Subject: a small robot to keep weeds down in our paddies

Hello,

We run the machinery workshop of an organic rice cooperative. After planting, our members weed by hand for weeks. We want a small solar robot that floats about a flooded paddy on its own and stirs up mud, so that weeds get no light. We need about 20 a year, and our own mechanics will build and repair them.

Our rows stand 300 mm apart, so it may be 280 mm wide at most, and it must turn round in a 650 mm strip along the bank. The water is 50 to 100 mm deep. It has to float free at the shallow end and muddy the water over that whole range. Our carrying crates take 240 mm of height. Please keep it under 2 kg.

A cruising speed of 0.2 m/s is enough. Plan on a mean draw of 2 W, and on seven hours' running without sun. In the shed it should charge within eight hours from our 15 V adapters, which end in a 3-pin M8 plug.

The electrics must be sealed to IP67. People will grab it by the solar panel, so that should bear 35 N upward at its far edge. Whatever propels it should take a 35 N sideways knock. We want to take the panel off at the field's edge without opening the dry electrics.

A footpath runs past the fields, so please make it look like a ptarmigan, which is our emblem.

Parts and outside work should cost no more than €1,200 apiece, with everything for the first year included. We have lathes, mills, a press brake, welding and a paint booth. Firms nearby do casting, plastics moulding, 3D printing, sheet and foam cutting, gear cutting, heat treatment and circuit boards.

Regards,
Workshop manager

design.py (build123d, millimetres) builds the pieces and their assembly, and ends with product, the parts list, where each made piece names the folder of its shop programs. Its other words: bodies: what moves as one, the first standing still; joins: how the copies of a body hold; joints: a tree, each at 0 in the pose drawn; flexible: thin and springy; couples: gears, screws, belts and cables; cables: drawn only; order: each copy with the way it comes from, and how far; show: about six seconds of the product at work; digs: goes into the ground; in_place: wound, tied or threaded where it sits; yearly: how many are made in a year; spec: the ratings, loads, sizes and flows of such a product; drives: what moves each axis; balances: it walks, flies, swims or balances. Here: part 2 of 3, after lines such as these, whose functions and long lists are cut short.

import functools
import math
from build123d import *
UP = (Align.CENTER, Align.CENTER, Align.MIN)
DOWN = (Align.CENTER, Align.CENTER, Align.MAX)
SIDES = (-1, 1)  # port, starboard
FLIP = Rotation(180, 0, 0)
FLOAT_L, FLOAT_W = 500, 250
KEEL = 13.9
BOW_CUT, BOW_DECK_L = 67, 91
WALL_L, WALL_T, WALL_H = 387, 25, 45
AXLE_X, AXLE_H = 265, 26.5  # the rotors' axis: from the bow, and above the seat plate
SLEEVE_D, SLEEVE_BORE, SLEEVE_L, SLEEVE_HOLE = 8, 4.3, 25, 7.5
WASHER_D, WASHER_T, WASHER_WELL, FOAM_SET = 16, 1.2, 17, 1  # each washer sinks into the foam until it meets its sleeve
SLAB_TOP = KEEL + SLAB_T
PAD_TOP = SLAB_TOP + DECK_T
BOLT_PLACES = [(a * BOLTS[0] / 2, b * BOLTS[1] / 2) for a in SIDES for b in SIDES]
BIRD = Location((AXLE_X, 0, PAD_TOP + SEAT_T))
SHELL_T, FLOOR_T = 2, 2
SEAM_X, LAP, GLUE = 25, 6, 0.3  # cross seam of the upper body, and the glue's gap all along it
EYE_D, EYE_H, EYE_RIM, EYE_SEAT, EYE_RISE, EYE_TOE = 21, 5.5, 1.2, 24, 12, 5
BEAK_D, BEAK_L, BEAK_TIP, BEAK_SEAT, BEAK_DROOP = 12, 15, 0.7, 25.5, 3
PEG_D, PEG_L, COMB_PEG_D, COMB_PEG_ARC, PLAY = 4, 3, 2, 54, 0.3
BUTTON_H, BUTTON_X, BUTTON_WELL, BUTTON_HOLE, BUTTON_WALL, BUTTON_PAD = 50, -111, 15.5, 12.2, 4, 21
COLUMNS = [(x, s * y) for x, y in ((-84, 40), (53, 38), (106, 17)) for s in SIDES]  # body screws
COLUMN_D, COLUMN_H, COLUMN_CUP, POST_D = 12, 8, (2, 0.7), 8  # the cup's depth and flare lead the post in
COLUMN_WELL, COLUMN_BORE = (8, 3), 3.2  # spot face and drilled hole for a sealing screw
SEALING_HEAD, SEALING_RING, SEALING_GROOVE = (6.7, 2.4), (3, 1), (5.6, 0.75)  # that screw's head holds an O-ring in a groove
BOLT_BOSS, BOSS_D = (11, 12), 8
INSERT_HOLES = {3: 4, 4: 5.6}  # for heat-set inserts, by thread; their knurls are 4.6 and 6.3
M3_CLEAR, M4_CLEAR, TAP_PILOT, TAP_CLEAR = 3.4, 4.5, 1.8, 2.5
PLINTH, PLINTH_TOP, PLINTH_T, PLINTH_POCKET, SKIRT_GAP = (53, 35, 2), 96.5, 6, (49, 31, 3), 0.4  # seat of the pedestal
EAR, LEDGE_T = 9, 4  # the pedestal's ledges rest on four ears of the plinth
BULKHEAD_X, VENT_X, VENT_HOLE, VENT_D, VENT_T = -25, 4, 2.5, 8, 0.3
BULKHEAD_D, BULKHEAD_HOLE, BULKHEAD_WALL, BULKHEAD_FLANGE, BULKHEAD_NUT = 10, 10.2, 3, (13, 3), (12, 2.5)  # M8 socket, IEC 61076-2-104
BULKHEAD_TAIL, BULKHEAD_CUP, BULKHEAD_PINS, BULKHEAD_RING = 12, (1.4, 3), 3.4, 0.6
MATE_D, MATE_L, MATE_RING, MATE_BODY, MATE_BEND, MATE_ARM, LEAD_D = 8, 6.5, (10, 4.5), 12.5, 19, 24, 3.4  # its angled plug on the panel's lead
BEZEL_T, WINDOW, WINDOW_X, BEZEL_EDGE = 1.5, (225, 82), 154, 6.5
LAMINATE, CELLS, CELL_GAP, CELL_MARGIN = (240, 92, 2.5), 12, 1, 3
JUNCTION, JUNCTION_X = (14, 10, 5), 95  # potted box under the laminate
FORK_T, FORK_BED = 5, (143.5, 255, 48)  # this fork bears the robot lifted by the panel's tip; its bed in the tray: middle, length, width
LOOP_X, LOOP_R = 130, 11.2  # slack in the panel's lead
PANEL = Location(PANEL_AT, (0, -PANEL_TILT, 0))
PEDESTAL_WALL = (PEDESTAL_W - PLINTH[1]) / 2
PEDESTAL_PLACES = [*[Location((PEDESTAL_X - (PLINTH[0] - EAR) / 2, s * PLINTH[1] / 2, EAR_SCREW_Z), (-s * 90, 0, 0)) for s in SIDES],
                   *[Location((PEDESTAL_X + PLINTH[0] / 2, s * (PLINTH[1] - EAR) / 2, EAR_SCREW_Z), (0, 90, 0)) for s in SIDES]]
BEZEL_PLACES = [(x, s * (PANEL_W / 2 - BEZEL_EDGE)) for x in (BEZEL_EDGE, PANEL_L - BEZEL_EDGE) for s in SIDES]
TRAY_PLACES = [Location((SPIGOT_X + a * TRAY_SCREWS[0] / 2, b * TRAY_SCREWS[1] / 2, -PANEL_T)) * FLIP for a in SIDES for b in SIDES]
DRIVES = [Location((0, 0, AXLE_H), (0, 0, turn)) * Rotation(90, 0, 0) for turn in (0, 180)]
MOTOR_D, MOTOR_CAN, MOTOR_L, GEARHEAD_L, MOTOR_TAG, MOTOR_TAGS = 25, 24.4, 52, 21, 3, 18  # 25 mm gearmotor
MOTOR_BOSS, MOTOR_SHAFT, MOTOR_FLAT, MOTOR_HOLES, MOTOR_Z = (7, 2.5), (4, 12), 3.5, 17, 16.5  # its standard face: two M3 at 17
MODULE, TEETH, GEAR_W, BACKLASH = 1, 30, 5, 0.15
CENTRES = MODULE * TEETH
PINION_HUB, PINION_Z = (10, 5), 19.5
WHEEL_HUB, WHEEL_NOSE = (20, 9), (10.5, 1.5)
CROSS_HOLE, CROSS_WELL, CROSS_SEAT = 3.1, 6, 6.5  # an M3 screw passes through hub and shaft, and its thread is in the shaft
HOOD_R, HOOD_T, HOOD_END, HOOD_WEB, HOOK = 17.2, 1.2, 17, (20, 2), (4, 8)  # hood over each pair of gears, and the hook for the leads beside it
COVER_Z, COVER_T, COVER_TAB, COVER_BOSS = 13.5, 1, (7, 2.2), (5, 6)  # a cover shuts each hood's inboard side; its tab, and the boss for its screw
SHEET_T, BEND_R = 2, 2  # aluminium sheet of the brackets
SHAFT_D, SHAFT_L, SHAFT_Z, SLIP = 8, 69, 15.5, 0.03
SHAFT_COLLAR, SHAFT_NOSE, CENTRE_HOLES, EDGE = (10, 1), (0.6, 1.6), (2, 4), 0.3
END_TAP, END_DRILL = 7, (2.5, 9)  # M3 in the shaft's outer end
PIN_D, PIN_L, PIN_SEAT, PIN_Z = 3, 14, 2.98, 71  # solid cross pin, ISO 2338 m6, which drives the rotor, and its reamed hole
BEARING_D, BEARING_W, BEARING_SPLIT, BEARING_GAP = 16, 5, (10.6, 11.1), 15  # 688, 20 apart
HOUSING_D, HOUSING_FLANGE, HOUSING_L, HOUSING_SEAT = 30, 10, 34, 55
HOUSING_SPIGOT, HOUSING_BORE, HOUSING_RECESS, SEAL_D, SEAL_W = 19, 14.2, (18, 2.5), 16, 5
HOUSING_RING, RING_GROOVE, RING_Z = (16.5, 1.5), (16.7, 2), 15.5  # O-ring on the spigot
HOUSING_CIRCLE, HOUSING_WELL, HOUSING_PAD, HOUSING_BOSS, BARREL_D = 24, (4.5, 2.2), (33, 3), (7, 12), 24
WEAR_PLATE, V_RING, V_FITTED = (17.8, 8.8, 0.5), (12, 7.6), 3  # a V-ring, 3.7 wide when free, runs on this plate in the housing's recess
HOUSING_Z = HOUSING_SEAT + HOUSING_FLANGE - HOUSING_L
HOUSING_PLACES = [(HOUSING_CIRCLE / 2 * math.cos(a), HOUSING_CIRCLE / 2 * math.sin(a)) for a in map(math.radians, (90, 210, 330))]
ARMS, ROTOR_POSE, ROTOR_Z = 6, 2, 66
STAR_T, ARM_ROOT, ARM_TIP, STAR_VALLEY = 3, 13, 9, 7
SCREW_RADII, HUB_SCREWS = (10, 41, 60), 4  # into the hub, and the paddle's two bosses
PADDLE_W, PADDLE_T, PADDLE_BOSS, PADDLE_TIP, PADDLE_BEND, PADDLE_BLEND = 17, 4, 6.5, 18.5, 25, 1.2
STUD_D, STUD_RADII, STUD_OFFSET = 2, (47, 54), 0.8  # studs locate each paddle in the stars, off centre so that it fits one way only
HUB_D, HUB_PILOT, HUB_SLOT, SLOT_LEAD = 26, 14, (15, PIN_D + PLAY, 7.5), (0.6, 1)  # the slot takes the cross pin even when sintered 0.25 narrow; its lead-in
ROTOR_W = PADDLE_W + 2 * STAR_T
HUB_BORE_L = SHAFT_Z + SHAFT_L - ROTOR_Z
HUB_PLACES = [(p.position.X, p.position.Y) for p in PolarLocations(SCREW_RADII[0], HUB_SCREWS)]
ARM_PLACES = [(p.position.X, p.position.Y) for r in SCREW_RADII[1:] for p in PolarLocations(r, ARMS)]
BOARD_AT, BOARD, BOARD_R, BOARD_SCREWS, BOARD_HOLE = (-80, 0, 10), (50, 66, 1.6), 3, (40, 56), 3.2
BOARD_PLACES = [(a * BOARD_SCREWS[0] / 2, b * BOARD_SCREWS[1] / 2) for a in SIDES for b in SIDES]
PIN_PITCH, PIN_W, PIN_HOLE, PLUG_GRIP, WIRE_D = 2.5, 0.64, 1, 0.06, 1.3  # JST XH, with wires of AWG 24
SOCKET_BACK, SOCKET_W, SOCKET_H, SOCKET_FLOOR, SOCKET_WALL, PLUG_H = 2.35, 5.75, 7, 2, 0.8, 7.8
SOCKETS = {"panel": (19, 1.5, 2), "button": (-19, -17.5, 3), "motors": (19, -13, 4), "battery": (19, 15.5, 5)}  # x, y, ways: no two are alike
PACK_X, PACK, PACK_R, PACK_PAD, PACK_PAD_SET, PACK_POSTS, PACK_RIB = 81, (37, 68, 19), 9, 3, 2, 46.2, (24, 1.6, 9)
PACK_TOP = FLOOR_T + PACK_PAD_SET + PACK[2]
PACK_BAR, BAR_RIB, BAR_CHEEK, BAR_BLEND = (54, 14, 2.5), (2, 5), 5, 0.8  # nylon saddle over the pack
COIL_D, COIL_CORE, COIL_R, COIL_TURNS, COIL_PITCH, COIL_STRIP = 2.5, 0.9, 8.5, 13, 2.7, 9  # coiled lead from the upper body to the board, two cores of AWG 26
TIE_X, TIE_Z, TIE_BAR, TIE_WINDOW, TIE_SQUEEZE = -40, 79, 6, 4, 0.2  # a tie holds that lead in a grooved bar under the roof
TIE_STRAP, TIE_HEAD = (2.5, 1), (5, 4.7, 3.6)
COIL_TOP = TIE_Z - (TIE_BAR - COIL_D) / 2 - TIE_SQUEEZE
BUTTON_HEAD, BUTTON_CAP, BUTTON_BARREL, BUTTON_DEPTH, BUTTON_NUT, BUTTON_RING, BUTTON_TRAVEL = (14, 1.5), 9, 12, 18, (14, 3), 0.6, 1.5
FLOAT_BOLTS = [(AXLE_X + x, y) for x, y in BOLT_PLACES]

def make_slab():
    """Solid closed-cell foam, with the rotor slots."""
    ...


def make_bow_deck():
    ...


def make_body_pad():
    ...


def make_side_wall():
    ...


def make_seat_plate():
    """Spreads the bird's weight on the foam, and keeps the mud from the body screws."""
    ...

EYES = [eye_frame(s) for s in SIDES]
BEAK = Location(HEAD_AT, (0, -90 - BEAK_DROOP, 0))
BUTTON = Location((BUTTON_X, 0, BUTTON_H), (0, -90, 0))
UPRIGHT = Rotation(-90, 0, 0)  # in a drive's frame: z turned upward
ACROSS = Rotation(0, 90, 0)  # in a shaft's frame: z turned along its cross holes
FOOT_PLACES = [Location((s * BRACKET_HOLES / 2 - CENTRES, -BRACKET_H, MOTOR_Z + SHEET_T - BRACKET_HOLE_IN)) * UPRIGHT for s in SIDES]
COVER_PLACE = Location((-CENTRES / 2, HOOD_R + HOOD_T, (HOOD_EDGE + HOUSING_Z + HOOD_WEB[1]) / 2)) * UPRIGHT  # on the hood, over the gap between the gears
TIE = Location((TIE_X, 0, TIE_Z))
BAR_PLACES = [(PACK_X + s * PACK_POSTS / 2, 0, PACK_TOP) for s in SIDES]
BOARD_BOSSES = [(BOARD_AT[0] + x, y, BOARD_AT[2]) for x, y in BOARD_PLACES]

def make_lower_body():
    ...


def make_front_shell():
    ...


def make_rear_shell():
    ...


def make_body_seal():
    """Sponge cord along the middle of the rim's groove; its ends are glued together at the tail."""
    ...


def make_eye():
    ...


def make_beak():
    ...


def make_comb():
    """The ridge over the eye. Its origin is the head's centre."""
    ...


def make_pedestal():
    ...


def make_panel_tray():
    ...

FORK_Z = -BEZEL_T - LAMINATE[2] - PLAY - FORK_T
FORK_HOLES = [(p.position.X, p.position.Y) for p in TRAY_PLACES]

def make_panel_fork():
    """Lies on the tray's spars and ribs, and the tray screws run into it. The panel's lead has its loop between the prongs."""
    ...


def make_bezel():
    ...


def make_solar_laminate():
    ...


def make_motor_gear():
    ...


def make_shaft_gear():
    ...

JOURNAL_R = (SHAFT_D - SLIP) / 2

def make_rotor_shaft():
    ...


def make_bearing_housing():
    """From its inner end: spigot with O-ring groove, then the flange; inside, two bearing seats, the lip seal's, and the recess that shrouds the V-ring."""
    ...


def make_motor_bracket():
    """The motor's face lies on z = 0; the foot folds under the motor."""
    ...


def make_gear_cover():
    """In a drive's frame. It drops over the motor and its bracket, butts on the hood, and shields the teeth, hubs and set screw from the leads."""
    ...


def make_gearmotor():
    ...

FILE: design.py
def make_gearmotor_shaft():
    with BuildPart() as shaft:
        with Locations((0, 0, -6)):
            Cylinder(MOTOR_SHAFT[0] / 2 - 0.005, MOTOR_SHAFT[1] + 6, align=UP)
        chamfer(shaft.edges().sort_by(Axis.Z)[-1], EDGE)
        with Locations((0, MOTOR_FLAT, MOTOR_BOSS[1] + 1)):
            Box(MOTOR_SHAFT[0], MOTOR_SHAFT[0], MOTOR_SHAFT[1], align=UP, mode=Mode.SUBTRACT)
    return shaft.part


def make_lip_seal():
    """Two lips with grease between them. The open side, with the spring, lies on z = 0 and faces the water, which so presses the lip on;
    it is pressed flush with the floor of the housing's recess, its closed back toward the bearing."""
    h = SEAL_D / 2 - JOURNAL_R
    case = [(0.4, 0.76), (0.75, 0.76), (0.75, 0), (0.93, 0), (1, 0.08), (1, 0.94), (0.93, 1), (0.2, 1)]
    lips = [(0, 0.94), (0, 0.9), (0.18, 0.78), (0.18, 0.64), (0, 0.24), (0.15, 0.08), (0.33, 0.08), (0.33, 0.64)]
    with BuildPart() as seal:
        with BuildSketch(Plane.XZ):
            with BuildLine():
                Polyline(*[(JOURNAL_R + a * h, b * SEAL_W) for a, b in case + lips], close=True)
            make_face()
            with Locations((JOURNAL_R + 0.4 * h, 0.28 * SEAL_W)):
                Circle(0.09 * SEAL_W)  # garter spring
        revolve(axis=Axis.Z)
    return seal.part


def make_wear_plate():
    return ring(*WEAR_PLATE)


def make_v_ring():
    """Its back lies on z = 0, against the hub; the lip is bent from the free width to the fitted one, and is drawn a little into the plate."""
    r, h, reach = V_RING[1] / 2, (V_RING[0] - V_RING[1]) / 2, V_FITTED + EDGE
    section = [(0, 0), (0.75, 0), (1, 0.55), (0.3, 0.6), (1, 0.85), (0.9, 1), (0, 0.72)]
    with BuildPart() as seal:
        with BuildSketch(Plane.XZ):
            Polygon(*[(r + a * h, -b * reach) for a, b in section[::-1]], align=None)
        revolve(axis=Axis.Z)
    return seal.part


# ---------------------------------------------------------------- rotors

def make_star_plate():
    with BuildPart() as star:
        with BuildSketch() as outline:
            with PolarLocations(0, ARMS):
                Polygon((0, -ARM_ROOT / 2), (SCREW_RADII[2], -ARM_TIP / 2), (SCREW_RADII[2] + ARM_TIP / 2, -ARM_TIP / 2 + 0.15),
                        (SCREW_RADII[2] + ARM_TIP / 2, ARM_TIP / 2 - 0.15), (SCREW_RADII[2], ARM_TIP / 2), (0, ARM_ROOT / 2), align=None)
            fillet(outline.vertices().filter_by(lambda v: math.hypot(v.X, v.Y) < SCREW_RADII[1]), STAR_VALLEY)
            fillet(outline.vertices().filter_by(lambda v: math.hypot(v.X, v.Y) > SCREW_RADII[2] + 1), ARM_TIP / 2 - 0.5)
            Circle(HUB_PILOT / 2 + PLAY, mode=Mode.SUBTRACT)
            with Locations(*HUB_PLACES, *ARM_PLACES):
                Circle(TAP_CLEAR / 2, mode=Mode.SUBTRACT)
            with PolarLocations(0, ARMS), Locations(*[(r, STUD_OFFSET) for r in STUD_RADII]):
                Circle((STUD_D + PLAY) / 2, mode=Mode.SUBTRACT)
        extrude(amount=STAR_T)
    return star.part


def make_paddle():
    """Its origin is the outer screw; the blade runs in along -x, and the tip bends forward."""
    span, bend = SCREW_RADII[2] - SCREW_RADII[1], math.radians(PADDLE_BEND)
    with BuildPart() as paddle:
        with BuildSketch():
            with Locations((PADDLE_TIP / 2 * math.cos(bend), PADDLE_TIP / 2 * math.sin(bend))):
                SlotCenterToCenter(PADDLE_TIP, PADDLE_T, rotation=PADDLE_BEND)
        extrude(amount=PADDLE_W / 2, both=True)
        fillet(paddle.edges().filter_by(Plane.XY), PADDLE_BLEND)
        with BuildSketch():
            with Locations((-span / 2, 0)):
                Rectangle(span, PADDLE_T)
            with Locations((0, 0), (-span, 0)):
                Circle(PADDLE_BOSS / 2)
        extrude(amount=PADDLE_W / 2, both=True)
        with Locations((0, 0), (-span, 0)):
            Hole(TAP_PILOT / 2)
        with Locations(*[(r - SCREW_RADII[2], STUD_OFFSET) for r in STUD_RADII]):
            Cylinder(STUD_D / 2, ROTOR_W)
    return paddle.part


def make_rotor_hub():
    """A drum between the stars, with a pilot for each. The shaft ends on the bore's floor, and its cross pin lies in the slot."""
    flank = [(HUB_SLOT[1] / 2 + SLOT_LEAD[0], 0), (HUB_SLOT[1] / 2, SLOT_LEAD[1]), (HUB_SLOT[1] / 2, HUB_SLOT[2])]
    with BuildPart() as hub:
        Cylinder(HUB_PILOT / 2, ROTOR_W, align=UP)
        chamfer(hub.edges().filter_by(GeomType.CIRCLE), EDGE)
        with Locations((0, 0, STAR_T)):
            Cylinder(HUB_D / 2, PADDLE_W, align=UP)
        Cylinder(SHAFT_D / 2, HUB_BORE_L, align=UP, mode=Mode.SUBTRACT)
        chamfer(hub.edges().filter_by(GeomType.CIRCLE).filter_by(lambda e: e.radius < SHAFT_D / 2 + PLAY).sort_by(Axis.Z)[0], EDGE)
        Hole(M3_CLEAR / 2)
        with BuildSketch(Plane.YZ):
            Polygon(*flank, *[(-y, z) for y, z in flank[::-1]], align=None)
        extrude(amount=HUB_SLOT[0] / 2, both=True, mode=Mode.SUBTRACT)
        with Locations(*HUB_PLACES):
            Cylinder((TAP_CLEAR - PLAY) / 2, STAR_T, align=UP)  # studs for the inner star
        with Locations(*[(x, y, STAR_T + PADDLE_W) for x, y in HUB_PLACES]):
            Hole(TAP_PILOT / 2, PADDLE_W / 2)
    return hub.part


# ---------------------------------------------------------------- electrics

def pin_places(ways):
    return [(0, (k - (ways - 1) / 2) * PIN_PITCH) for k in range(ways)]


def make_control_board():
    with BuildPart() as board:
        with BuildSketch():
            RectangleRounded(*BOARD[:2], BOARD_R)
            with Locations(*BOARD_PLACES):
                Circle(BOARD_HOLE / 2, mode=Mode.SUBTRACT)
            with Locations(*[(x, y + dy) for x, y, ways in SOCKETS.values() for _, dy in pin_places(ways)]):
                Circle(PIN_HOLE / 2, mode=Mode.SUBTRACT)
        extrude(amount=BOARD[2])
    return board.part


SOCKET_MID = SOCKET_W / 2 - SOCKET_BACK


def make_socket(ways):
    """JST XH top-entry header; the key's slot faces -x."""
    length = (ways + 1) * PIN_PITCH - 0.1
    with BuildPart() as socket:
        with Locations((SOCKET_MID, 0)):
            Box(SOCKET_W, length, SOCKET_H, align=UP)
        with Locations((SOCKET_MID, 0, SOCKET_FLOOR)):
            Box(SOCKET_W - 2 * SOCKET_WALL, length - 2 * SOCKET_WALL, SOCKET_H, align=UP, mode=Mode.SUBTRACT)
        with Locations((-SOCKET_BACK, 0, SOCKET_FLOOR)):
            Box(3 * SOCKET_WALL, 1.6, SOCKET_H, align=UP, mode=Mode.SUBTRACT)
        with Locations(*[(x, y, -3.4) for x, y in pin_places(ways)]):
            Box(PIN_W, PIN_W, SOCKET_H + 2.6, align=UP)
    return socket.part


def make_plug(ways):
    """JST XH housing with its crimped contacts; z = 0 lies on the socket's floor."""
    length = (ways + 1) * PIN_PITCH - 0.1
    with BuildPart() as plug:
        with Locations((SOCKET_MID, 0)):
            Box(SOCKET_W - 2 * SOCKET_WALL + PLUG_GRIP, length - 2 * SOCKET_WALL, PLUG_H, align=UP)
        with Locations((SOCKET_MID, 0, PLUG_H)):
            Box(SOCKET_W - 2 * SOCKET_WALL, length, 1, align=DOWN)  # grip
        with Locations((SOCKET_WALL - SOCKET_BACK, 0)):
            Box(2 * SOCKET_WALL, 1.4, PLUG_H, align=UP)  # key
        with Locations(*pin_places(ways)):
            Box(PIN_W, PIN_W, SOCKET_H - SOCKET_FLOOR, align=UP, mode=Mode.SUBTRACT)
    return plug.part


def make_battery_pack():
    """Two 18650 cells side by side in heat-shrink, with their protection board."""
    with BuildPart() as pack:
        with BuildSketch(Plane.XZ):
            with Locations((0, PACK[2] / 2)):
                RectangleRounded(PACK[0], PACK[2], PACK_R)
        extrude(amount=PACK[1] / 2, both=True)
    return pack.part


def make_battery_pad():
    with BuildPart() as pad:
        with BuildSketch():
            RectangleRounded(PACK[0] - 5, PACK[1] - 4, 3)
        extrude(amount=PACK_PAD)
    return pad.part


def make_battery_bar():
    """A nylon saddle, so that no metal lies on the cells. The pad presses the pack up between its cheeks, which leaves it no play; z = 0 lies on the posts."""
    with BuildPart() as bar:
        Box(*PACK_BAR, align=UP)
        Box(PACK_POSTS - BOSS_D - 2 * PLAY, PACK_BAR[1], BAR_CHEEK, align=DOWN)
        with BuildSketch(Plane.XZ):
            RectangleRounded(PACK[0], PACK[2], PACK_R, align=(Align.CENTER, Align.MAX))
        extrude(amount=PACK_BAR[1], both=True, mode=Mode.SUBTRACT)
        sleeve = bar.edges().filter_by(Plane.XZ).filter_by(lambda e: -BAR_CHEEK < e.center().Z < PLAY and abs(e.center().X) < PACK[0] / 2)
        fillet(sleeve, BAR_BLEND)  # no edge bears on the heat-shrink
        with GridLocations(1, PACK_BAR[1] - BAR_RIB[0], 1, 2), Locations((0, 0, PACK_BAR[2])):
            Box(PACK_BAR[0], *BAR_RIB, align=UP)
        chamfer(bar.edges().filter_by(Axis.Y).group_by(Axis.Z)[-1], BAR_RIB[1] - BAR_BLEND)
        with GridLocations(PACK_POSTS, 1, 2, 1):
            Hole(M3_CLEAR / 2)
    return bar.part


def make_lead_tie():
    """Drawn closed round the bar, whose axis is y, with its tail cut off."""
    r, (width, t) = TIE_BAR / 2, TIE_STRAP
    with BuildPart() as tie:
        with Locations((-r - t / 2, 0, -r)):
            Box(*TIE_HEAD, align=DOWN)
        fillet(tie.edges().filter_by(Axis.Z), t)
        with BuildSketch(Plane.XZ):
            for size, mode in ((r + t, Mode.ADD), (r, Mode.SUBTRACT)):
                Circle(size, mode=mode)
                Rectangle(size, size, align=(Align.MAX, Align.MAX), mode=mode)
        extrude(amount=width / 2, both=True)
    return tie.part


def make_button_body():
    with BuildPart() as body:
        Cylinder(BUTTON_HEAD[0] / 2, BUTTON_HEAD[1], align=UP)
        chamfer(body.edges().sort_by(Axis.Z)[-1], 0.8)
        Cylinder(BUTTON_BARREL / 2, BUTTON_BARREL, align=DOWN)
        Cylinder(BUTTON_BARREL / 2 - 1, BUTTON_DEPTH, align=DOWN)
        with Locations(*[(x, y, -BUTTON_DEPTH) for x, y in pin_places(3)]):
            Box(2.2, 0.5, 5, align=DOWN)  # solder tags: switch, common and lamp
        with Locations((0, 0, -1.1 - BUTTON_TRAVEL)):
            Cylinder(BUTTON_CAP / 2 + 0.1, BUTTON_CAP, align=UP, mode=Mode.SUBTRACT)
    return body.part


def make_button_cap():
    with BuildPart() as cap:
        with Locations((0, 0, -1)):
            Cylinder(BUTTON_CAP / 2, BUTTON_HEAD[1] + 1.3, align=UP)
        fillet(cap.edges().sort_by(Axis.Z)[-1], 0.25)
    return cap.part


def panel_nut(flats, thread, length):
    with BuildPart() as nut:
        with BuildSketch():
            RegularPolygon(flats / 2, 6, major_radius=False)
            Circle(thread / 2 + 0.04, mode=Mode.SUBTRACT)
        extrude(amount=-length)
    return nut.part


def make_button_nut():
    return panel_nut(BUTTON_NUT[0], BUTTON_BARREL, BUTTON_NUT[1])


def make_bulkhead_nut():
    return panel_nut(BULKHEAD_NUT[0], BULKHEAD_D, BULKHEAD_NUT[1])


def make_bulkhead_socket():
    """The flange's seat lies on z = 0. Of its insert only the two solder cups in use are drawn."""
    with BuildPart() as socket:
        Cylinder(BULKHEAD_FLANGE[0] / 2, BULKHEAD_FLANGE[1], align=UP)
        chamfer(socket.edges().sort_by(Axis.Z)[-1], EDGE)
        Cylinder(BULKHEAD_D / 2, BULKHEAD_TAIL, align=DOWN)
        with Locations((0, 0, BULKHEAD_FLANGE[1])):
            Hole(MATE_D / 2, MATE_L + 1)
        with Locations(*[(0, s * BULKHEAD_PINS / 2, -BULKHEAD_TAIL) for s in SIDES]):
            Cylinder(BULKHEAD_CUP[0] / 2, BULKHEAD_CUP[1], align=DOWN)
    return socket.part


def make_lead_plug():
    """Its thread begins at z = 0, and the lead leaves along +x. The ring turns on the body; they are drawn as one."""
    with BuildPart() as plug:
        Cylinder(MATE_D / 2, MATE_L, align=UP)
        chamfer(plug.edges().sort_by(Axis.Z)[0], EDGE)
        with Locations((0, 0, MATE_L)):
            Cylinder(MATE_RING[0] / 2, MATE_RING[1], align=UP)
        with BuildLine(Plane.XZ) as elbow:
            FilletPolyline((0, MATE_L + MATE_RING[1]), (0, MATE_BEND), (MATE_ARM, MATE_BEND), radius=MATE_BODY / 2 + EDGE)
        with BuildSketch(Plane.XY.offset(MATE_L + MATE_RING[1])):
            Circle(MATE_BODY / 2)
        sweep(path=elbow.line)
        chamfer(plug.edges().sort_by(Axis.X)[-1], 1)
    return plug.part


def make_vent():
    with BuildPart() as vent:
        Cylinder(VENT_D / 2, VENT_T, align=DOWN)
    return vent.part


# ---------------------------------------------------------------- standard parts

def ring(outside, bore, length, align=UP):
    with BuildPart() as part:
        Cylinder(outside / 2, length, align=align)
        Hole(bore / 2)
    return part.part


def make_o_ring(bore, cord):
    with BuildPart() as o_ring:
        Torus((bore + cord) / 2, cord / 2)
    return o_ring.part


def make_insert(thread, length):
    """As it lies in its hole; the knurl, which the nylon flows round, is left off."""
    return ring(INSERT_HOLES[thread], thread, length, DOWN)


def make_button_screw(thread, length):
    """ISO 7380."""
    head, height, key = {3: (5.7, 1.65, 2), 4: (7.6, 2.2, 2.5)}[thread]
    with BuildPart() as screw:
        with BuildSketch(Plane.XZ):
            with BuildLine():
                Polyline((0.2 * head, height), (0, height), (0, -length), (0.38 * thread, -length), (thread / 2, 0.12 * thread - length), (thread / 2, 0), (head / 2, 0), (head / 2, 0.15 * height))
                RadiusArc((0.2 * head, height), (head / 2, 0.15 * height), 0.6 * head)
            make_face()
        revolve(axis=Axis.Z)
        with BuildSketch(Plane.XY.offset(height)):
            RegularPolygon(key / 2, 6, major_radius=False)
        extrude(amount=-0.6 * height, mode=Mode.SUBTRACT)
    return screw.part


def socket_screw(head, key, length):
    """M3, with a round head and a hexagon socket."""
    with BuildPart() as screw:
        Cylinder(head[0] / 2, head[1], align=UP)
        Cylinder(1.5, length, align=DOWN)
        chamfer([screw.edges().sort_by(Axis.Z)[k] for k in (0, -1)], EDGE)
        with BuildSketch(Plane.XY.offset(head[1])):
            RegularPolygon(key / 2, 6, major_radius=False)
        extrude(amount=-head[1] / 2, mode=Mode.SUBTRACT)
    return screw.part


def make_cap_screw(length):
    """ISO 4762."""
    return socket_screw((5.5, 3), 2.5, length)


def make_sealing_screw(length):
    """Its head comes down hard on the seat, so the groove alone sets the ring's squeeze, a quarter."""
    with BuildPart() as screw:
        add(socket_screw(SEALING_HEAD, 2, length))
        add(ring(SEALING_GROOVE[0], SEALING_RING[0], SEALING_GROOVE[1]), mode=Mode.SUBTRACT)
    return screw.part


def make_cross_pin():
    """ISO 2338."""
    with BuildPart() as pin:
        Cylinder(PIN_D / 2, PIN_L, align=UP)
        chamfer(pin.edges().filter_by(GeomType.CIRCLE), EDGE)
    return pin.part


def make_tapping_screw(length):
    """Pan head, 2.2, cross recess."""
    with BuildPart() as screw:
        with BuildSketch(Plane.XZ):
            Polygon((0, -length), (0.2, -length), (1.1, 1.8 - length), (1.1, 0), (2.1, 0), (2.1, 1.05), (1.4, 1.8), (0, 1.8), align=None)
        revolve(axis=Axis.Z)
        with Locations((0, 0, 1.8)):
            for turn in (0, 90):
                Box(2.2, 0.5, 1.1, rotation=(0, 0, turn), align=DOWN, mode=Mode.SUBTRACT)
    return screw.part


def make_set_screw(thread, length):
    """ISO 4026."""
    with BuildPart() as screw:
        Cylinder(thread / 2, length, align=DOWN)
        chamfer(screw.edges().sort_by(Axis.Z)[0], 0.12 * thread)
        with BuildSketch():
            RegularPolygon(thread / 4, 6, major_radius=False)
        extrude(amount=-thread / 2, mode=Mode.SUBTRACT)
    return screw.part


# ---------------------------------------------------------------- assembly

def along(z):
    return Location((0, 0, z))


def on_flat(z, flat, length):
    """A set screw of that length, standing on a shaft's flat."""
    return Location((0, flat + length, z)) * UPRIGHT


SHAFTS = [d * Rotation(0, 0, 360 / ARMS - s * ROTOR_POSE) for d, s in zip(DRIVES, SIDES)]
BULKHEAD = Location((BULKHEAD_X, 0, PLINTH_TOP))
MATE_Z = BULKHEAD_RING + BULKHEAD_FLANGE[1] - MATE_L

if __name__ == "__main__":
    drives = [BIRD * d for d in DRIVES]
    shafts = [BIRD * s for s in SHAFTS]
    motors = [d * Location((-CENTRES, 0, MOTOR_Z)) for d in drives]
    spindles = [m * Rotation(0, 0, s * ROTOR_POSE + 180 / TEETH) for m, s in zip(motors, SIDES)]
    housings = [d * along(HOUSING_Z) for d in drives]
    bearings = [along(HOUSING_Z + z) for z in (0, BEARING_W + BEARING_GAP)]
    panel, board, button, bulkhead = BIRD * PANEL, BIRD * Location(BOARD_AT), BIRD * BUTTON, BIRD * BULKHEAD
    sockets = {ways: board * Location((x, y, BOARD[2])) for x, y, ways in SOCKETS.values()}
    feet = [d * p for d in drives for p in FOOT_PLACES]
    wells = [BIRD * Location((x, y, COLUMN_WELL[1])) * FLIP for x, y in COLUMNS]
    rotors = [s * Location((0, 0, ROTOR_Z + ROTOR_W / 2), (over, 0, 0)) for s, over in zip(shafts, (0, 180))]  # the right one is turned over
    rotor_screws = [*[Location((x, y, ROTOR_Z)) * FLIP for x, y in ARM_PLACES], *[Location((x, y, ROTOR_Z + ROTOR_W)) for x, y in ARM_PLACES + HUB_PLACES]]

    wall, eye, comb, bracket = make_side_wall(), make_eye(), make_comb(), make_motor_bracket()
    motor, spindle, motor_gear, shaft_gear = make_gearmotor(), make_gearmotor_shaft(), make_motor_gear(), make_shaft_gear()
    shaft, housing, lip_seal, wear_plate, v_ring = make_rotor_shaft(), make_bearing_housing(), make_lip_seal(), make_wear_plate(), make_v_ring()
    star, paddle, hub, cross_pin, cover = make_star_plate(), make_paddle(), make_rotor_hub(), make_cross_pin(), make_gear_cover()
    inner_ring, outer_ring = ring(BEARING_SPLIT[0], SHAFT_D, BEARING_W), ring(BEARING_D, BEARING_SPLIT[1], BEARING_W)
    sleeve, washer = ring(SLEEVE_D, SLEEVE_BORE, SLEEVE_L, DOWN), ring(WASHER_D, SLEEVE_BORE, WASHER_T)
    body_screw, screw_ring, housing_ring = make_sealing_screw(10), make_o_ring(*SEALING_RING), make_o_ring(*HOUSING_RING)
    short_insert, long_insert, hull_insert = make_insert(3, 4), make_insert(3, 6), make_insert(4, 8)
    m3 = {length: make_button_screw(3, length) for length in (5, 6, 10, 12)}
    tapping = {length: make_tapping_screw(length) for length in (6.5, 9.5, 16)}
    hull_bolt, motor_set, gear_screw = make_button_screw(4, 35), make_set_screw(3, 4), make_cap_screw(16)

    assembly = Compound(children=[
        along(KEEL) * make_slab(),  # Slab-1
        along(SLAB_TOP) * make_bow_deck(),  # Bow deck-1
        along(SLAB_TOP) * make_body_pad(),  # Body pad-1
        *[Location((BOW_DECK_L, y, SLAB_TOP), (90, 0, 0)) * wall for y in (WALL_T - FLOAT_W / 2, FLOAT_W / 2)],  # Side wall
        Location((AXLE_X, 0, PAD_TOP)) * make_seat_plate(),  # Seat plate-1
        *[Location((x, y, PAD_TOP)) * sleeve for x, y in FLOAT_BOLTS],  # Hull sleeve
        *[Location((x, y, PAD_TOP - SLEEVE_L - WASHER_T)) * washer for x, y in FLOAT_BOLTS],  # Hull washer
        *[Location((x, y, PAD_TOP - SLEEVE_L - WASHER_T)) * FLIP * hull_bolt for x, y in FLOAT_BOLTS],  # Hull bolt
        BIRD * make_lower_body(),  # Lower body-1
        BIRD * make_front_shell(),  # Front shell-1
        BIRD * make_rear_shell(),  # Rear shell-1
        BIRD * make_body_seal(),  # Body seal-1
        *[BIRD * Location(p) * FLIP * hull_insert for p in BOLT_PLACES],  # Hull insert
        *[BIRD * Location((x, y, COLUMN_H)) * FLIP * long_insert for x, y in COLUMNS],  # Post insert
        *[w * body_screw for w in wells],  # Body screw
        *[w * along(SEALING_GROOVE[1] / 2) * screw_ring for w in wells],  # Body screw ring
        *[BIRD * e * along(EYE_SEAT) * eye for e in EYES],  # Eye
        *[BIRD * e * comb for e in EYES],  # Comb
        BIRD * BEAK * along(BEAK_SEAT) * make_beak(),  # Beak-1
        BIRD * make_pedestal(),  # Pedestal-1
        *[BIRD * p * short_insert for p in PEDESTAL_PLACES],  # Pedestal insert
        *[BIRD * p * along(PEDESTAL_WALL) * m3[6] for p in PEDESTAL_PLACES],  # Pedestal screw
        bulkhead * along(BULKHEAD_RING) * make_bulkhead_socket(),  # Bulkhead socket-1
        bulkhead * ring(BULKHEAD_FLANGE[0], BULKHEAD_D, BULKHEAD_RING + 0.15),  # Bulkhead ring-1
        bulkhead * along(-BULKHEAD_WALL) * make_bulkhead_nut(),  # Bulkhead nut-1
        bulkhead * along(MATE_Z) * make_lead_plug(),  # Lead plug-1
        BIRD * TIE * Rotation(0, 0, 90) * make_lead_tie(),  # Lead tie-1
        BIRD * Location((VENT_X, 0, PLINTH_TOP + VENT_T)) * make_vent(),  # Vent membrane-1
        panel * make_panel_tray(),  # Panel tray-1
        panel * Location((WINDOW_X, 0, -BEZEL_T)) * make_solar_laminate(),  # Solar laminate-1
        panel * along(-BEZEL_T) * make_bezel(),  # Bezel-1
        *[panel * Location(p) * tapping[6.5] for p in BEZEL_PLACES],  # Bezel screw
        panel * along(FORK_Z) * make_panel_fork(),  # Panel fork-1
        *[panel * p * along(LEDGE_T) * m3[12] for p in TRAY_PLACES],  # Tray screw
        *[h * housing for h in housings],  # Bearing housing
        *[h * along(RING_Z) * housing_ring for h in housings],  # Housing ring
        *[h * along(HOUSING_L - HOUSING_RECESS[1]) * FLIP * lip_seal for h in housings],  # Lip seal
        *[h * along(HOUSING_L - HOUSING_RECESS[1]) * wear_plate for h in housings],  # Wear plate
        *[h * Location((x, y, HOUSING_L - HOUSING_WELL[1])) * tapping[16] for h in housings for x, y in HOUSING_PLACES],  # Housing screw
        *[d * b * outer_ring for d in drives for b in bearings],  # Bearing outer ring
        *[s * b * inner_ring for s in shafts for b in bearings],  # Bearing inner ring
        *[s * along(SHAFT_Z) * shaft for s in shafts],  # Rotor shaft
        *[s * along(SHAFT_Z) * shaft_gear for s in shafts],  # Shaft gear
        *[s * Location((CROSS_SEAT, 0, SHAFT_Z + WHEEL_HUB[1] / 2)) * ACROSS * gear_screw for s in shafts],  # Gear screw
        *[m * bracket for m in motors],  # Motor bracket
        *[m * motor for m in motors],  # Gearmotor
        *[s * spindle for s in spindles],  # Gearmotor shaft
        *[s * along(PINION_Z - MOTOR_Z) * motor_gear for s in spindles],  # Motor gear
        *[s * on_flat(PINION_Z - MOTOR_Z + PINION_HUB[1] / 2, MOTOR_FLAT - MOTOR_SHAFT[0] / 2, 4) * motor_set for s in spindles],  # Motor set screw
        *[m * Location((s * MOTOR_HOLES / 2, 0, SHEET_T)) * m3[5] for m in motors for s in SIDES],  # Motor screw
        *[f * short_insert for f in feet],  # Bracket insert
        *[f * along(SHEET_T) * m3[6] for f in feet],  # Bracket screw
        *[d * cover for d in drives],  # Gear cover
        *[d * COVER_PLACE * along(COVER_TAB[1]) * tapping[6.5] for d in drives],  # Cover screw
        *[s * along(ROTOR_Z) * v_ring for s in shafts],  # V-ring
        *[s * along(PIN_Z) * ACROSS * along(-PIN_L / 2) * cross_pin for s in shafts],  # Cross pin
        *[s * along(ROTOR_Z) * hub for s in shafts],  # Rotor hub
        *[s * along(ROTOR_Z + ROTOR_W) * m3[10] for s in shafts],  # Hub screw
        *[r * along(side * turn * (PADDLE_W + STAR_T) / 2 - STAR_T / 2) * star for r, turn in zip(rotors, (1, -1)) for side in SIDES],  # Star plate
        *[r * Rotation(0, 0, 360 * k / ARMS) * Location((SCREW_RADII[2], 0, 0)) * paddle for r in rotors for k in range(ARMS)],  # Paddle
        *[s * p * tapping[9.5] for s in shafts for p in rotor_screws],  # Rotor screw
        board * make_control_board(),  # Control board-1
        *[BIRD * Location(p) * short_insert for p in BOARD_BOSSES],  # Board insert
        *[BIRD * Location(p) * along(BOARD[2]) * m3[5] for p in BOARD_BOSSES],  # Board screw
        sockets[2] * make_socket(2),  # Socket-1
        sockets[2] * along(SOCKET_FLOOR) * make_plug(2),  # Plug-1
        sockets[3] * make_socket(3),  # Button socket-1
        sockets[3] * along(SOCKET_FLOOR) * make_plug(3),  # Button plug-1
        sockets[4] * make_socket(4),  # Motor socket-1
        sockets[4] * along(SOCKET_FLOOR) * make_plug(4),  # Motor plug-1
        sockets[5] * make_socket(5),  # Battery socket-1
        sockets[5] * along(SOCKET_FLOOR) * make_plug(5),  # Battery plug-1
        BIRD * Location((PACK_X, 0, FLOOR_T)) * make_battery_pad(),  # Battery pad-1
        BIRD * Location((PACK_X, 0, PACK_TOP - PACK[2])) * make_battery_pack(),  # Battery pack-1
        BIRD * Location((PACK_X, 0, PACK_TOP)) * make_battery_bar(),  # Battery bar-1
        *[BIRD * Location(p) * short_insert for p in BAR_PLACES],  # Bar insert
        *[BIRD * Location(p) * along(PACK_BAR[2]) * m3[6] for p in BAR_PLACES],  # Bar screw
        button * along(BUTTON_RING) * make_button_body(),  # Button body-1
        button * along(BUTTON_RING) * make_button_cap(),  # Button cap-1
        button * ring(BUTTON_HEAD[0], BUTTON_BARREL, BUTTON_RING + 0.15),  # Button ring-1

        button * along(-BUTTON_WALL) * make_button_nut(),  # Button nut-1
    ])


def copies(name, first, last=None):
    return [f"{name}-{k}" for k in range(first, (last or first) + 1)]


def share(name, count, side):
    """The copies that belong to the left (0) or the right (1) drive, count to each."""
    return copies(name, side * count + 1, (side + 1) * count)


def made(name, material, finish, **more):
    return {name: {"folder": name.lower().replace(" ", "_"), "material": material, "finish": finish, **more}}


def stainless(size):
    return {"bought": size, "material": "stainless steel 304", "finish": "stainless steel"}


def tapped(d, pitch, start, end):
    return {"male": False, "d": d, "pitch": pitch, "from": start, "to": end}


def threaded(d, pitch, start, end):
    return {**tapped(d, pitch, start, end), "male": True}


def in_bird(x, y, z):
    return list((BIRD * Location((x, y, z))).position)


def way(frame, x=0, y=0, z=1):
    """A direction of that frame, in the product's."""
    return list((frame * Location((x, y, z))).position - frame.position)


def put(names, source, travel):
    return {"put": names, "from": source, "travel": travel}


def cable(d, finish, *points):
    """A cable through points of the bird: x, y, z and its direction there."""
    return {"d": d, "finish": finish, "through": [["float", in_bird(*p[:3]), list(p[3])] for p in points]}


def in_tray(x, y, direction):
    """A point of the lead under the laminate."""
    return (*(PANEL * Location((x, y, -BEZEL_T - LAMINATE[2] - JUNCTION[2] / 2))).position, way(PANEL, *direction))


def lead_loop():
    """The lead's turn between the fork's prongs."""
    return [in_tray(LOOP_X + LOOP_R * math.sin(a), LOOP_R * math.cos(a), (math.cos(a), -math.sin(a), 0)) for a in map(math.radians, range(0, 181, 20))]


def plug_top(name, contact):
    x, y, ways = SOCKETS[name]
    return (BOARD_AT[0] + x, y + pin_places(ways)[contact][1], BOARD_AT[2] + BOARD[2] + SOCKET_FLOOR + PLUG_H, BELOW)


def lead(name, colours, terminals, *route, first=0):
    """Single wires, side by side along the route, from each terminal to its contact in the plug of that name."""
    sides = [Vector(0, 1, 0)]
    for *_, direction in route:
        side = Vector(-direction[1], direction[0]).normalized() if any(direction[:2]) else Vector(0, 1, 0)
        sides.append(side if side.dot(sides[-1]) >= 0 else -side)
    return [cable(WIRE_D, f"{colour} rubber", terminal, *[(*(Vector(p[:3]) + side * (dy / PIN_PITCH * (WIRE_D + 0.1))), p[3]) for p, side in zip(route, sides[1:])], plug_top(name, k))
            for k, (terminal, colour, (_, dy)) in enumerate(zip(terminals, colours.split(), pin_places(len(terminals))), first)]


def coiled_lead():
    """From the bulkhead's cups under the tie, down in turns, and straight into its plug: the jacket, and the stripped cores at both ends."""
    x, fall = plug_top("panel", 0)[0] + COIL_R, COIL_PITCH / (2 * math.pi)
    turns = [(x - COIL_R * math.sin(a), COIL_R * (1 - math.cos(a)), COIL_TOP - fall * a, [-math.cos(a), math.sin(a), -fall / COIL_R])
             for a in (k * math.pi / 4 for k in range(8 * COIL_TURNS + 1))]
    drop = [(x - COIL_R * math.sin(a), 0, turns[-1][2] - COIL_R * (1 - math.cos(a)), [-math.cos(a), 0, -math.sin(a)]) for a in (math.pi / 4, math.pi / 2)]
    start, end = (BULKHEAD_X - COIL_STRIP, 0, COIL_TOP, AHEAD), drop[-1]
    cups = [(BULKHEAD_X, s * BULKHEAD_PINS / 2, PLINTH_TOP + BULKHEAD_RING - BULKHEAD_TAIL - BULKHEAD_CUP[1], BELOW) for s in SIDES]
    core = lambda point, side: (point[0], side * COIL_CORE / 2, *point[2:])
    return [cable(COIL_D, "black rubber", start, *turns, *drop),
            *[cable(COIL_CORE, f"{colour} rubber", *ends) for k, (s, colour) in enumerate(zip(SIDES, ("red", "black")))
              for ends in ((cups[k], core(start, s)), (core(end, s), plug_top("panel", k)))]]


def under_hook(side):
    """A lane over that side's barrel, outboard of the hood, running ahead."""
    y = side * (HOUSING_Z + HOOD_WEB[1] + HOUSING_SEAT - HOUSING_BOSS[1]) / 2
    return [(x, y, AXLE_H + BARREL_D / 2 + WIRE_D, AHEAD) for x in (2 * HOOK[0], -2 * HOOK[0])]


ABOVE, BELOW, AHEAD, AFT, PORT, STARBOARD = [0, 0, 1], [0, 0, -1], [-1, 0, 0], [1, 0, 0], [0, -1, 0], [0, 1, 0]
HANDS, OUTWARD, INWARD = ("left", "right"), (PORT, STARBOARD), (STARBOARD, PORT)
TAG_Y = MOTOR_L - MOTOR_Z + MOTOR_TAG - 1
GEARMOTOR = "DC gear motor 25 mm, 6 V, 47:1, 120 rpm, 0.15 N m, 2 A at stall"  # 0.6 N m at stall; its gears bear 0.8 for moments
PUSH_BUTTON = "sealed panel push button 12 mm, latching, flush, 2 A, IP67, with ring lamp"
BULKHEAD_SOCKET = "circular connector M8 A, 3 pins, panel, front mount, 60 V, 3 A, IP67"
SEALING_SCREW = "sealing screw M3 x 10, hexagon socket, stainless A2, with captive O-ring 3 x 1, EPDM"
XH = {2: ("Socket", "Plug"), 3: ("Button socket", "Button plug"), 4: ("Motor socket", "Motor plug"), 5: ("Battery socket", "Battery plug")}
ROTOR_SCREWS = 2 * len(ARM_PLACES) + HUB_SCREWS
FOAM, BLACK = "#8d949c foam", "black plastic"  # closed-cell EVA foam, grey all through


def drive_steps(side):
    """Groups of one side: bearing cartridge, motor on its bracket, and rotor."""
    out, inward, hand = OUTWARD[side], INWARD[side], HANDS[side]
    one = lambda name: share(name, 1, side)
    outer, inner, stars, screws = (share(n, c, side) for n, c in (("Bearing outer ring", 2), ("Bearing inner ring", 2), ("Star plate", 2), ("Rotor screw", ROTOR_SCREWS)))
    pinion = way(DRIVES[side] * Rotation(0, 0, SIDES[side] * ROTOR_POSE + 180 / TEETH), y=1, z=0)
    return [
        {"group": f"{hand} cartridge", "steps": [
            {"put": one("Bearing housing")}, put([outer[0], inner[0]], inward, 8), put([outer[1], inner[1]], out, 18),
            put(one("Rotor shaft"), out, 55), *[put(one(name), out, 30) for name in ("Lip seal", "Wear plate", "V-ring")],
            put(one("Cross pin"), across(side), 20), put(one("Housing ring"), inward, 40)]},
        {"group": f"{hand} motor", "steps": [
            {"put": one("Motor bracket")}, put(one("Gearmotor") + one("Gearmotor shaft"), inward, 30), put(share("Motor screw", 2, side), out, 10),
            put(one("Motor gear"), out, 14), put(one("Motor set screw"), pinion, 20)]},
        {"group": f"{hand} rotor", "steps": [
            {"put": one("Rotor hub")}, put([stars[0]], inward, 8), put(share("Paddle", ARMS, side), out, 25), put([stars[1]], out, 8),
            put(screws[len(ARM_PLACES):], out, 12), put(screws[:len(ARM_PLACES)], inward, 12)]},
    ]


def across(side):
    return way(SHAFTS[side], x=1, z=0)


def rotor_body(side):
    counts = {"Rotor shaft": 1, "Bearing inner ring": 2, "Shaft gear": 1, "Gear screw": 1, "V-ring": 1, "Cross pin": 1, "Rotor hub": 1, "Hub screw": 1,
              "Star plate": 2, "Paddle": ARMS, "Rotor screw": ROTOR_SCREWS}
    return [copy for name, count in counts.items() for copy in share(name, count, side)]


product = {
    "name": "Solar paddy weeding robot",
    "yearly": 20,
    "pieces": {
        **made("Slab", "foam", FOAM), **made("Bow deck", "foam", FOAM), **made("Body pad", "foam", FOAM), **made("Side wall", "foam", FOAM),
        **made("Seat plate", "ASA", BLACK),
        **made("Lower body", "PA12", "#0b2f9c paint"), **made("Front shell", "PA12", "#eeece4 paint"), **made("Rear shell", "PA12", "#eeece4 paint"),
        **made("Eye", "resin", "black paint"), **made("Comb", "resin", "#e3122d paint"), **made("Beak", "resin", "#e3122d paint"),
        **made("Pedestal", "PA12", "#545b57 plastic"),
        **made("Panel tray", "PA12", BLACK), **made("Bezel", "ASA", BLACK),
        **made("Panel fork", "aluminium 6061-T6", "#1b8fe8 anodised aluminium", threads=[tapped(3, 0.5, [x, y, 0], [x, y, FORK_T]) for x, y in FORK_HOLES]),
        **made("Bearing housing", "aluminium 6061-T6", "#1b8fe8 anodised aluminium"),
        **made("Rotor shaft", "stainless steel 420", "stainless steel", threads=[
            tapped(3, 0.5, [SHAFT_D / 2, 0, WHEEL_HUB[1] / 2], [-SHAFT_D / 2, 0, WHEEL_HUB[1] / 2]), tapped(3, 0.5, [0, 0, SHAFT_L], [0, 0, SHAFT_L - END_TAP])]),
        **made("Shaft gear", "acetal (POM)", "white plastic"),
        **made("Motor gear", "aluminium 7075-T6", "aluminium", threads=[tapped(3, 0.5, [0, PINION_HUB[0] / 2, PINION_HUB[1] / 2], [0, MOTOR_SHAFT[0] / 2, PINION_HUB[1] / 2])]),
        **made("Motor bracket", "aluminium 5052-H32", "aluminium"), **made("Wear plate", "stainless steel 304", "stainless steel"), **made("Gear cover", "PA12", "white plastic"),
        **made("Rotor hub", "PA12", "white plastic"), **made("Star plate", "acetal (POM)", "white plastic"), **made("Paddle", "PA12", "white plastic"),
        **made("Control board", "FR4", "green"), **made("Battery pad", "foam", "black foam"), **made("Battery bar", "PA12", "white plastic"),
        "Solar laminate": {"bought": "solar panel 12 V 3.5 W, 24 cells in series, 240 x 92 x 2.5, epoxy, with lead", "material": "FR4", "finish": "#232c52 plastic", "grams": 100},
        "Battery pack": {"bought": "lithium-ion battery pack 2S1P 18650, 7.4 V 2600 mAh, with protection board and thermistor", "material": "steel", "finish": "blue plastic", "grams": 100},
        "Gearmotor": {"bought": GEARMOTOR, "material": "steel", "finish": "zinc steel", "grams": 86,
                      "threads": [tapped(3, 0.5, [s * MOTOR_HOLES / 2, 0, 0], [s * MOTOR_HOLES / 2, 0, -4]) for s in SIDES]},
        "Gearmotor shaft": {"bought": GEARMOTOR, "material": "steel", "finish": "steel", "grams": 2},
        **{f"Bearing {name} ring": {**stainless("BEARING 688"), "material": "stainless steel 420"} for name in ("outer", "inner")},
        "Lip seal": {"bought": "rotary shaft seal 8 x 16 x 5, type AS with dirt lip, nbr, stainless spring", "material": "rubber", "finish": "black rubber", "grams": 1.8},  # sold 0.2 over its bore, and drawn at the bore's size
        "V-ring": {"bought": "V-ring seal V-8A, nbr", "material": "rubber", "finish": "black rubber", "grams": 0.2},  # behind it, the lip seal's open side is packed with waterproof grease, which keeps silt from the spring
        "Housing ring": {"bought": "ORING 16.5x1.5"},
        "Body seal": {"bought": "silicone sponge cord seal 3 mm, joined to a ring", "material": "foam", "finish": "dark grey foam", "grams": 2},
        "Bulkhead socket": {"bought": BULKHEAD_SOCKET, "material": "nickel brass", "finish": "nickel", "grams": 6.2, "threads": [
            threaded(BULKHEAD_D, 0.75, [0, 0, 0], [0, 0, -BULKHEAD_TAIL]), tapped(MATE_D, 1, [0, 0, BULKHEAD_FLANGE[1]], [0, 0, BULKHEAD_FLANGE[1] - MATE_L - 1])]},
        "Bulkhead nut": {"bought": BULKHEAD_SOCKET, "material": "nickel brass", "finish": "nickel", "grams": 1, "threads": [tapped(BULKHEAD_D, 0.75, [0, 0, 0], [0, 0, -BULKHEAD_NUT[1]])]},
        "Bulkhead ring": {"bought": "flat sealing ring 10 x 13 x 0.75, EPDM", "material": "rubber EPDM", "finish": "black rubber", "grams": 0.05},
        "Lead plug": {"bought": "circular cable plug M8 A, 3 pins, angled, 60 V, 3 A, IP67", "material": "PA6", "finish": "black plastic", "grams": 6,
                      "threads": [threaded(MATE_D, 1, [0, 0, 0], [0, 0, MATE_L])]},
        "Lead tie": {"bought": "cable tie 2.5 x 100, nylon, 80 N", "material": "pa66", "finish": "natural white nylon", "grams": 0.3, "flexible": True},
        "Vent membrane": {"bought": "self-adhesive vent 8 mm, porous membrane on a polyester carrier, IP67", "material": "PET", "finish": "white plastic", "grams": 0.03},  # the membrane is PTFE; only the carrier is drawn
        "Button body": {"bought": PUSH_BUTTON, "material": "stainless steel 304", "finish": "blackened steel", "grams": 5,
                        "threads": [threaded(BUTTON_BARREL, 0.75, [0, 0, 0], [0, 0, -BUTTON_BARREL])]},
        "Button cap": {"bought": PUSH_BUTTON, "material": "stainless steel 304", "finish": "blackened steel", "grams": 0.8},
        "Button nut": {"bought": PUSH_BUTTON, "material": "nickel brass", "finish": "nickel", "grams": 1.1, "threads": [tapped(BUTTON_BARREL, 0.75, [0, 0, 0], [0, 0, -BUTTON_NUT[1]])]},
        "Button ring": {"bought": "flat sealing ring 12 x 14 x 0.75, EPDM", "material": "rubber EPDM", "finish": "black rubber", "grams": 0.04},
        **{name: {"bought": f"JST XH {kind}, 3 A", "material": "PA6", "finish": "white plastic", "grams": (ways + 1) / 10}
           for ways, names in XH.items() for name, kind in zip(names, (f"header B{ways}B-XH-A", f"plug XHP-{ways} with contacts"))},
        "Hull sleeve": {"bought": "round spacer M4 x 25, bore 4.3, outside 8, nylon", "material": "PA6", "finish": "white plastic", "grams": 1},
        "Hull washer": {**stainless("large washer M4, 16 x 1.2"), "grams": 1.8},
        "Hull bolt": stainless("ISO7380 M4x35"),
        "Body screw": {**stainless(SEALING_SCREW), "grams": 1.1, "threads": [threaded(3, 0.5, [0, 0, 0], [0, 0, -10])]},
        "Body screw ring": {"bought": SEALING_SCREW, "material": "rubber EPDM", "finish": "black rubber", "grams": 0.01},
        "Hub screw": stainless("ISO7380 M3x10"), "Tray screw": stainless("ISO7380 M3x12"),
        **{name: stainless("ISO7380 M3x6") for name in ("Bracket screw", "Bar screw", "Pedestal screw")},
        **{name: stainless("ISO7380 M3x5") for name in ("Motor screw", "Board screw")},
        "Rotor screw": stainless("TAPPING 2.2x9.5"), "Housing screw": stainless("TAPPING 2.2x16"),
        **{name: stainless("TAPPING 2.2x6.5") for name in ("Bezel screw", "Cover screw")},
        "Gear screw": stainless("ISO4762 M3x16"), "Motor set screw": stainless("ISO4026 M3x4"),
        "Cross pin": stainless("ISO2338 3x14"),
        "Hull insert": {"bought": "brass heat-set insert M4 x 8, knurl 6.3, for a hole of 5.6", "material": "brass C360", "finish": "brass", "grams": 1.1,
                        "threads": [tapped(4, 0.7, [0, 0, 0], [0, 0, -8])]},
        "Post insert": {"bought": "INSERT M3x6"},
        **{name: {"bought": "INSERT M3x4"} for name in ("Bracket insert", "Board insert", "Bar insert", "Pedestal insert")},
    },
    "bodies": {
        "float": ["Slab-1"],
        **{f"{hand} rotor": rotor_body(k) for k, hand in enumerate(HANDS)},
        **{f"{hand} motor": [f"{name}-{k + 1}" for name in ("Gearmotor shaft", "Motor gear", "Motor set screw")] for k, hand in enumerate(HANDS)},
        "button": ["Button cap-1"],
    },
    "joins": [
        *[["Slab-1", c, "glue"] for c in ("Bow deck-1", "Body pad-1", "Side wall-1", "Side wall-2")],
        *[[foam, c, "press"] for foam in ("Slab-1", "Body pad-1") for c in copies("Hull sleeve", 1, 4)],
        # The cross seam is filled with epoxy; where it comes out on the rims it is dressed flush, so that the body seal meets an unbroken face
        *[["Front shell-1", c, "glue"] for c in ("Rear shell-1", "Beak-1", "Eye-1", "Eye-2", "Comb-1", "Comb-2", "Vent membrane-1")],
        # The laminate is bonded on the tray's two lands only; it lies dry on the ribs, and its ends slide under the bezel
        ["Panel tray-1", "Solar laminate-1", "glue"],  # elastic: neutral-cure silicone, 1.5 mm thick
        ["Lower body-1", "Battery pad-1", "glue"], ["Front shell-1", "Lead tie-1", "tie"],
        *[["Lower body-1", c, "press"] for name, count in (("Hull insert", 4), ("Bracket insert", 4), ("Board insert", 4), ("Bar insert", 2)) for c in copies(name, 1, count)],
        *[["Front shell-1" if x < SEAM_X else "Rear shell-1", f"Post insert-{k}", "press"] for k, (x, _) in enumerate(COLUMNS, 1)],
        *[["Front shell-1", c, "press"] for c in copies("Pedestal insert", 1, 4)],
        *[[f"{a}-{k}", f"{b}-{k}", "press"] for k in (1, 2) for a, b in (("Bearing housing", "Lip seal"), ("Rotor shaft", "V-ring"), ("Rotor shaft", "Cross pin"))],
        *[[f"Bearing housing-{k}", f"Wear plate-{k}", "glue"] for k in (1, 2)],
        *[[f"Bearing housing-{k + 1}", c, "press"] for k in (0, 1) for c in share("Bearing outer ring", 2, k)],
        *[[f"Rotor shaft-{k + 1}", c, "glue"] for k in (0, 1) for c in share("Bearing inner ring", 2, k)],  # retaining compound, so no press goes through the balls
        *[["Control board-1", f"{socket}-1", "solder"] for socket, _ in XH.values()],
        *[[f"{socket}-1", f"{plug}-1", "press"] for socket, plug in XH.values()],
        # Hull bolts, motor screws, set screws and the screws in the rotor shafts go in with threadlocker, which is not listed
    ],
    "joints": [
        *[{"name": f"{hand} rotor", "type": "hinge", "on": "float", "moves": f"{hand} rotor", "at": in_bird(0, s * HOUSING_SEAT, AXLE_H), "axis": PORT} for hand, s in zip(HANDS, SIDES)],
        *[{"name": f"{hand} motor", "type": "hinge", "on": "float", "moves": f"{hand} motor", "at": in_bird(s * CENTRES, s * MOTOR_Z, AXLE_H), "axis": PORT} for hand, s in zip(HANDS, SIDES)],
        {"name": "button", "type": "slide", "on": "float", "moves": "button", "at": in_bird(BUTTON_X, 0, BUTTON_H), "axis": AFT, "range": [0, BUTTON_TRAVEL]},  # its spring and latch are the bought unit's
    ],
    "couples": [{"follows": f"{hand} motor", "drive": f"{hand} rotor", "ratio": -1, "between": [f"Motor gear-{k}", f"Shaft gear-{k}"]} for k, hand in enumerate(HANDS, 1)],
    # The gearmotor's 0.15 N m (0.53 at the bridge's 1.77 A) and its 120 rpm without load, through a 1:1 spur pair at 95%.
    # It cruises at 80 rpm, where the paddles push 0.3 N at a standstill; full speed gives 0.65 N, against wind and to back off a bank.
    "drives": [{"joint": f"{hand} rotor", "by": [f"Gearmotor-{k}", f"Gearmotor shaft-{k}"], "rated": 0.14, "peak": 0.5, "speed": 720, "brake": False} for k, hand in enumerate(HANDS, 1)],
    "balances": True,  # it swims
    "digs": copies("Paddle", 1, 2 * ARMS),  # 20 below the float and 37 below the surface at their lowest; in deeper water they only churn it
    # Rails:
    #   PV    solar laminate, 12 V, 0.3 A: its lead and plug, bulkhead socket, coiled lead, BT1, step-down charger U1, which takes all that the panel
    #         gives (3.1 W in full sun, for a mean draw of 2) up to 0.5 A; with the pedestal off, a 15 V adapter on that socket fills the pack in 6 hours
    #   BAT   pack, 7.4 V (6 to 8.26), 3.6 A peak: battery wires, J1 (two contacts a pole, and the thermistor to U1), resettable 3 A fuse F1
    #   VM    BAT behind the 6.7 A transistor Q1, 3.6 A peak; the latching button (button wires, J3) holds Q1 on, so it is the stop, and cuts the drives from pack and panel alike
    #   3V3   regulator U2 from VM, 15 mA: controller U3, motion sensor U5 and the button's lamp
    # Loads:
    #   left motor    bridge U6, J4 contacts 3 and 4, left motor wires; 6 V mean at most by pulse width, 0.2 A cruising, 0.6 A at rated torque;
    #                 the bridge itself chops at 1.77 A, and in a jam lowers that to 0.6 A (1.1 W in the winding) within three seconds
    #   right motor   bridge U4, J4 contacts 1 and 2, right motor wires; the same
    #   lamp          the button's ring, from U3 by J3: it blinks the pack's state and any fault
    #   controller    U3 steers by the two speeds and backs off from a jam; its program is not part of this design
    #   sensors       U5 on the board by I2C; the bridges' current outputs and the pack's and panel's dividers on U3's analogue inputs
    "cables": [
        # The loop between the fork's prongs pays out while the pedestal is lifted, so that the plug can be undone.
        cable(LEAD_D, "black rubber", in_tray(JUNCTION_X + JUNCTION[0] / 2, 0, AFT), *lead_loop(), in_tray(100, -LOOP_R, AHEAD),
              (23, -2, 129, [-1, 0.25, -0.1]), (12.5, 0, 123.5, [-1, 0.05, -1.25]), (7.8, 0, 117, [-1, 0, -1.33]), (3.9, 0, 113.75, [-1, 0, -0.5]),
              (BULKHEAD_X + MATE_ARM, 0, PLINTH_TOP + MATE_Z + MATE_BEND, AHEAD)),
        # The coiled lead, of polyurethane, is heat-set shut at 33 long and stands drawn out to 35, so it has no slack to stray into the gears or the seal.
        # It stretches to 160, under a quarter of its wire's length: the upper body lifts by 125, or lies beside the lower one while the plug is worked from above.
        *coiled_lead(),
        *lead("button", "red black yellow", [(BUTTON_X + BUTTON_DEPTH + 4, dy, BUTTON_H, AFT) for _, dy in pin_places(3)], (-80, -2, 42, BELOW), (-90, -11, 34, [-1, -0.7, -0.3])),
        *lead("motors", "red black", [(CENTRES, -TAG_Y, AXLE_H + s * MOTOR_TAGS / 2, PORT) for s in SIDES], (24, -45, 37, [-1, -0.1, 0.5]), *under_hook(-1),
              (-42, -38, 38, AHEAD), (-55, -29, 36, [-0.5, 1, 0]), (-60, -18, 32, [-0.2, 0.6, -1])),
        *lead("motors", "red black", [(-CENTRES, TAG_Y, AXLE_H + s * MOTOR_TAGS / 2, STARBOARD) for s in SIDES], (-41, 45.5, 27, [-1, -0.1, 0]), (-50, 33, 27, PORT),
              (-50, 4, 30, [0, -1, 0.15]), (-57, -8, 31, [-0.8, -0.6, -0.4]), first=2),
        *lead("battery", "red red yellow black black", [(PACK_X - PACK[0] / 2, dy + 16, 12, AHEAD) for _, dy in pin_places(5)], (55, 16, 24, [-0.1, 0, 1]), (50, 20, 42, [-1, 0.6, 1.2]),
              (37, 31, 48, [-1, 0.8, 0]), (21, 38, 44, [-1, 0.1, -0.5]), *under_hook(1), (-28, 36, 42.5, [-1, -0.3, 0]), (-53, 22, 36, [-1, -0.6, -0.7])),
    ],
    "order": [
        *drive_steps(0), *drive_steps(1),
        {"group": "board", "steps": [{"put": ["Control board-1"]}, put([f"{socket}-1" for socket, _ in XH.values()], ABOVE, 8)]},
        {"group": "panel", "steps": [
            {"put": ["Panel tray-1"]}, put(["Panel fork-1"], way(PANEL), 12),
            put(["Solar laminate-1"], way(PANEL), 12), put(["Bezel-1"], way(PANEL), 8), put(copies("Bezel screw", 1, 4), way(PANEL), 10),
            put(["Pedestal-1"], way(PANEL, z=-1), 20), put(copies("Tray screw", 1, 4), way(PANEL, z=-1), 40)]},
        {"group": "upper body", "steps": [
            {"put": ["Front shell-1"]}, put(["Rear shell-1"], AFT, 15), put(copies("Post insert", 1, len(COLUMNS)), BELOW, 20), put(["Beak-1"], way(BEAK), 8),
            *[put([f"{name}-{k}"], way(e), 8) for k, e in enumerate(EYES, 1) for name in ("Eye", "Comb")],
            *[put([f"Pedestal insert-{k}"], way(p), 10) for k, p in enumerate(PEDESTAL_PLACES, 1)],
            put(["Vent membrane-1"], ABOVE, 25), put(["Bulkhead ring-1"], ABOVE, 25), put(["Bulkhead socket-1"], ABOVE, 40), put(["Bulkhead nut-1"], BELOW, 90),
            {"put": ["Lead tie-1"], "in_place": "tied"}]},
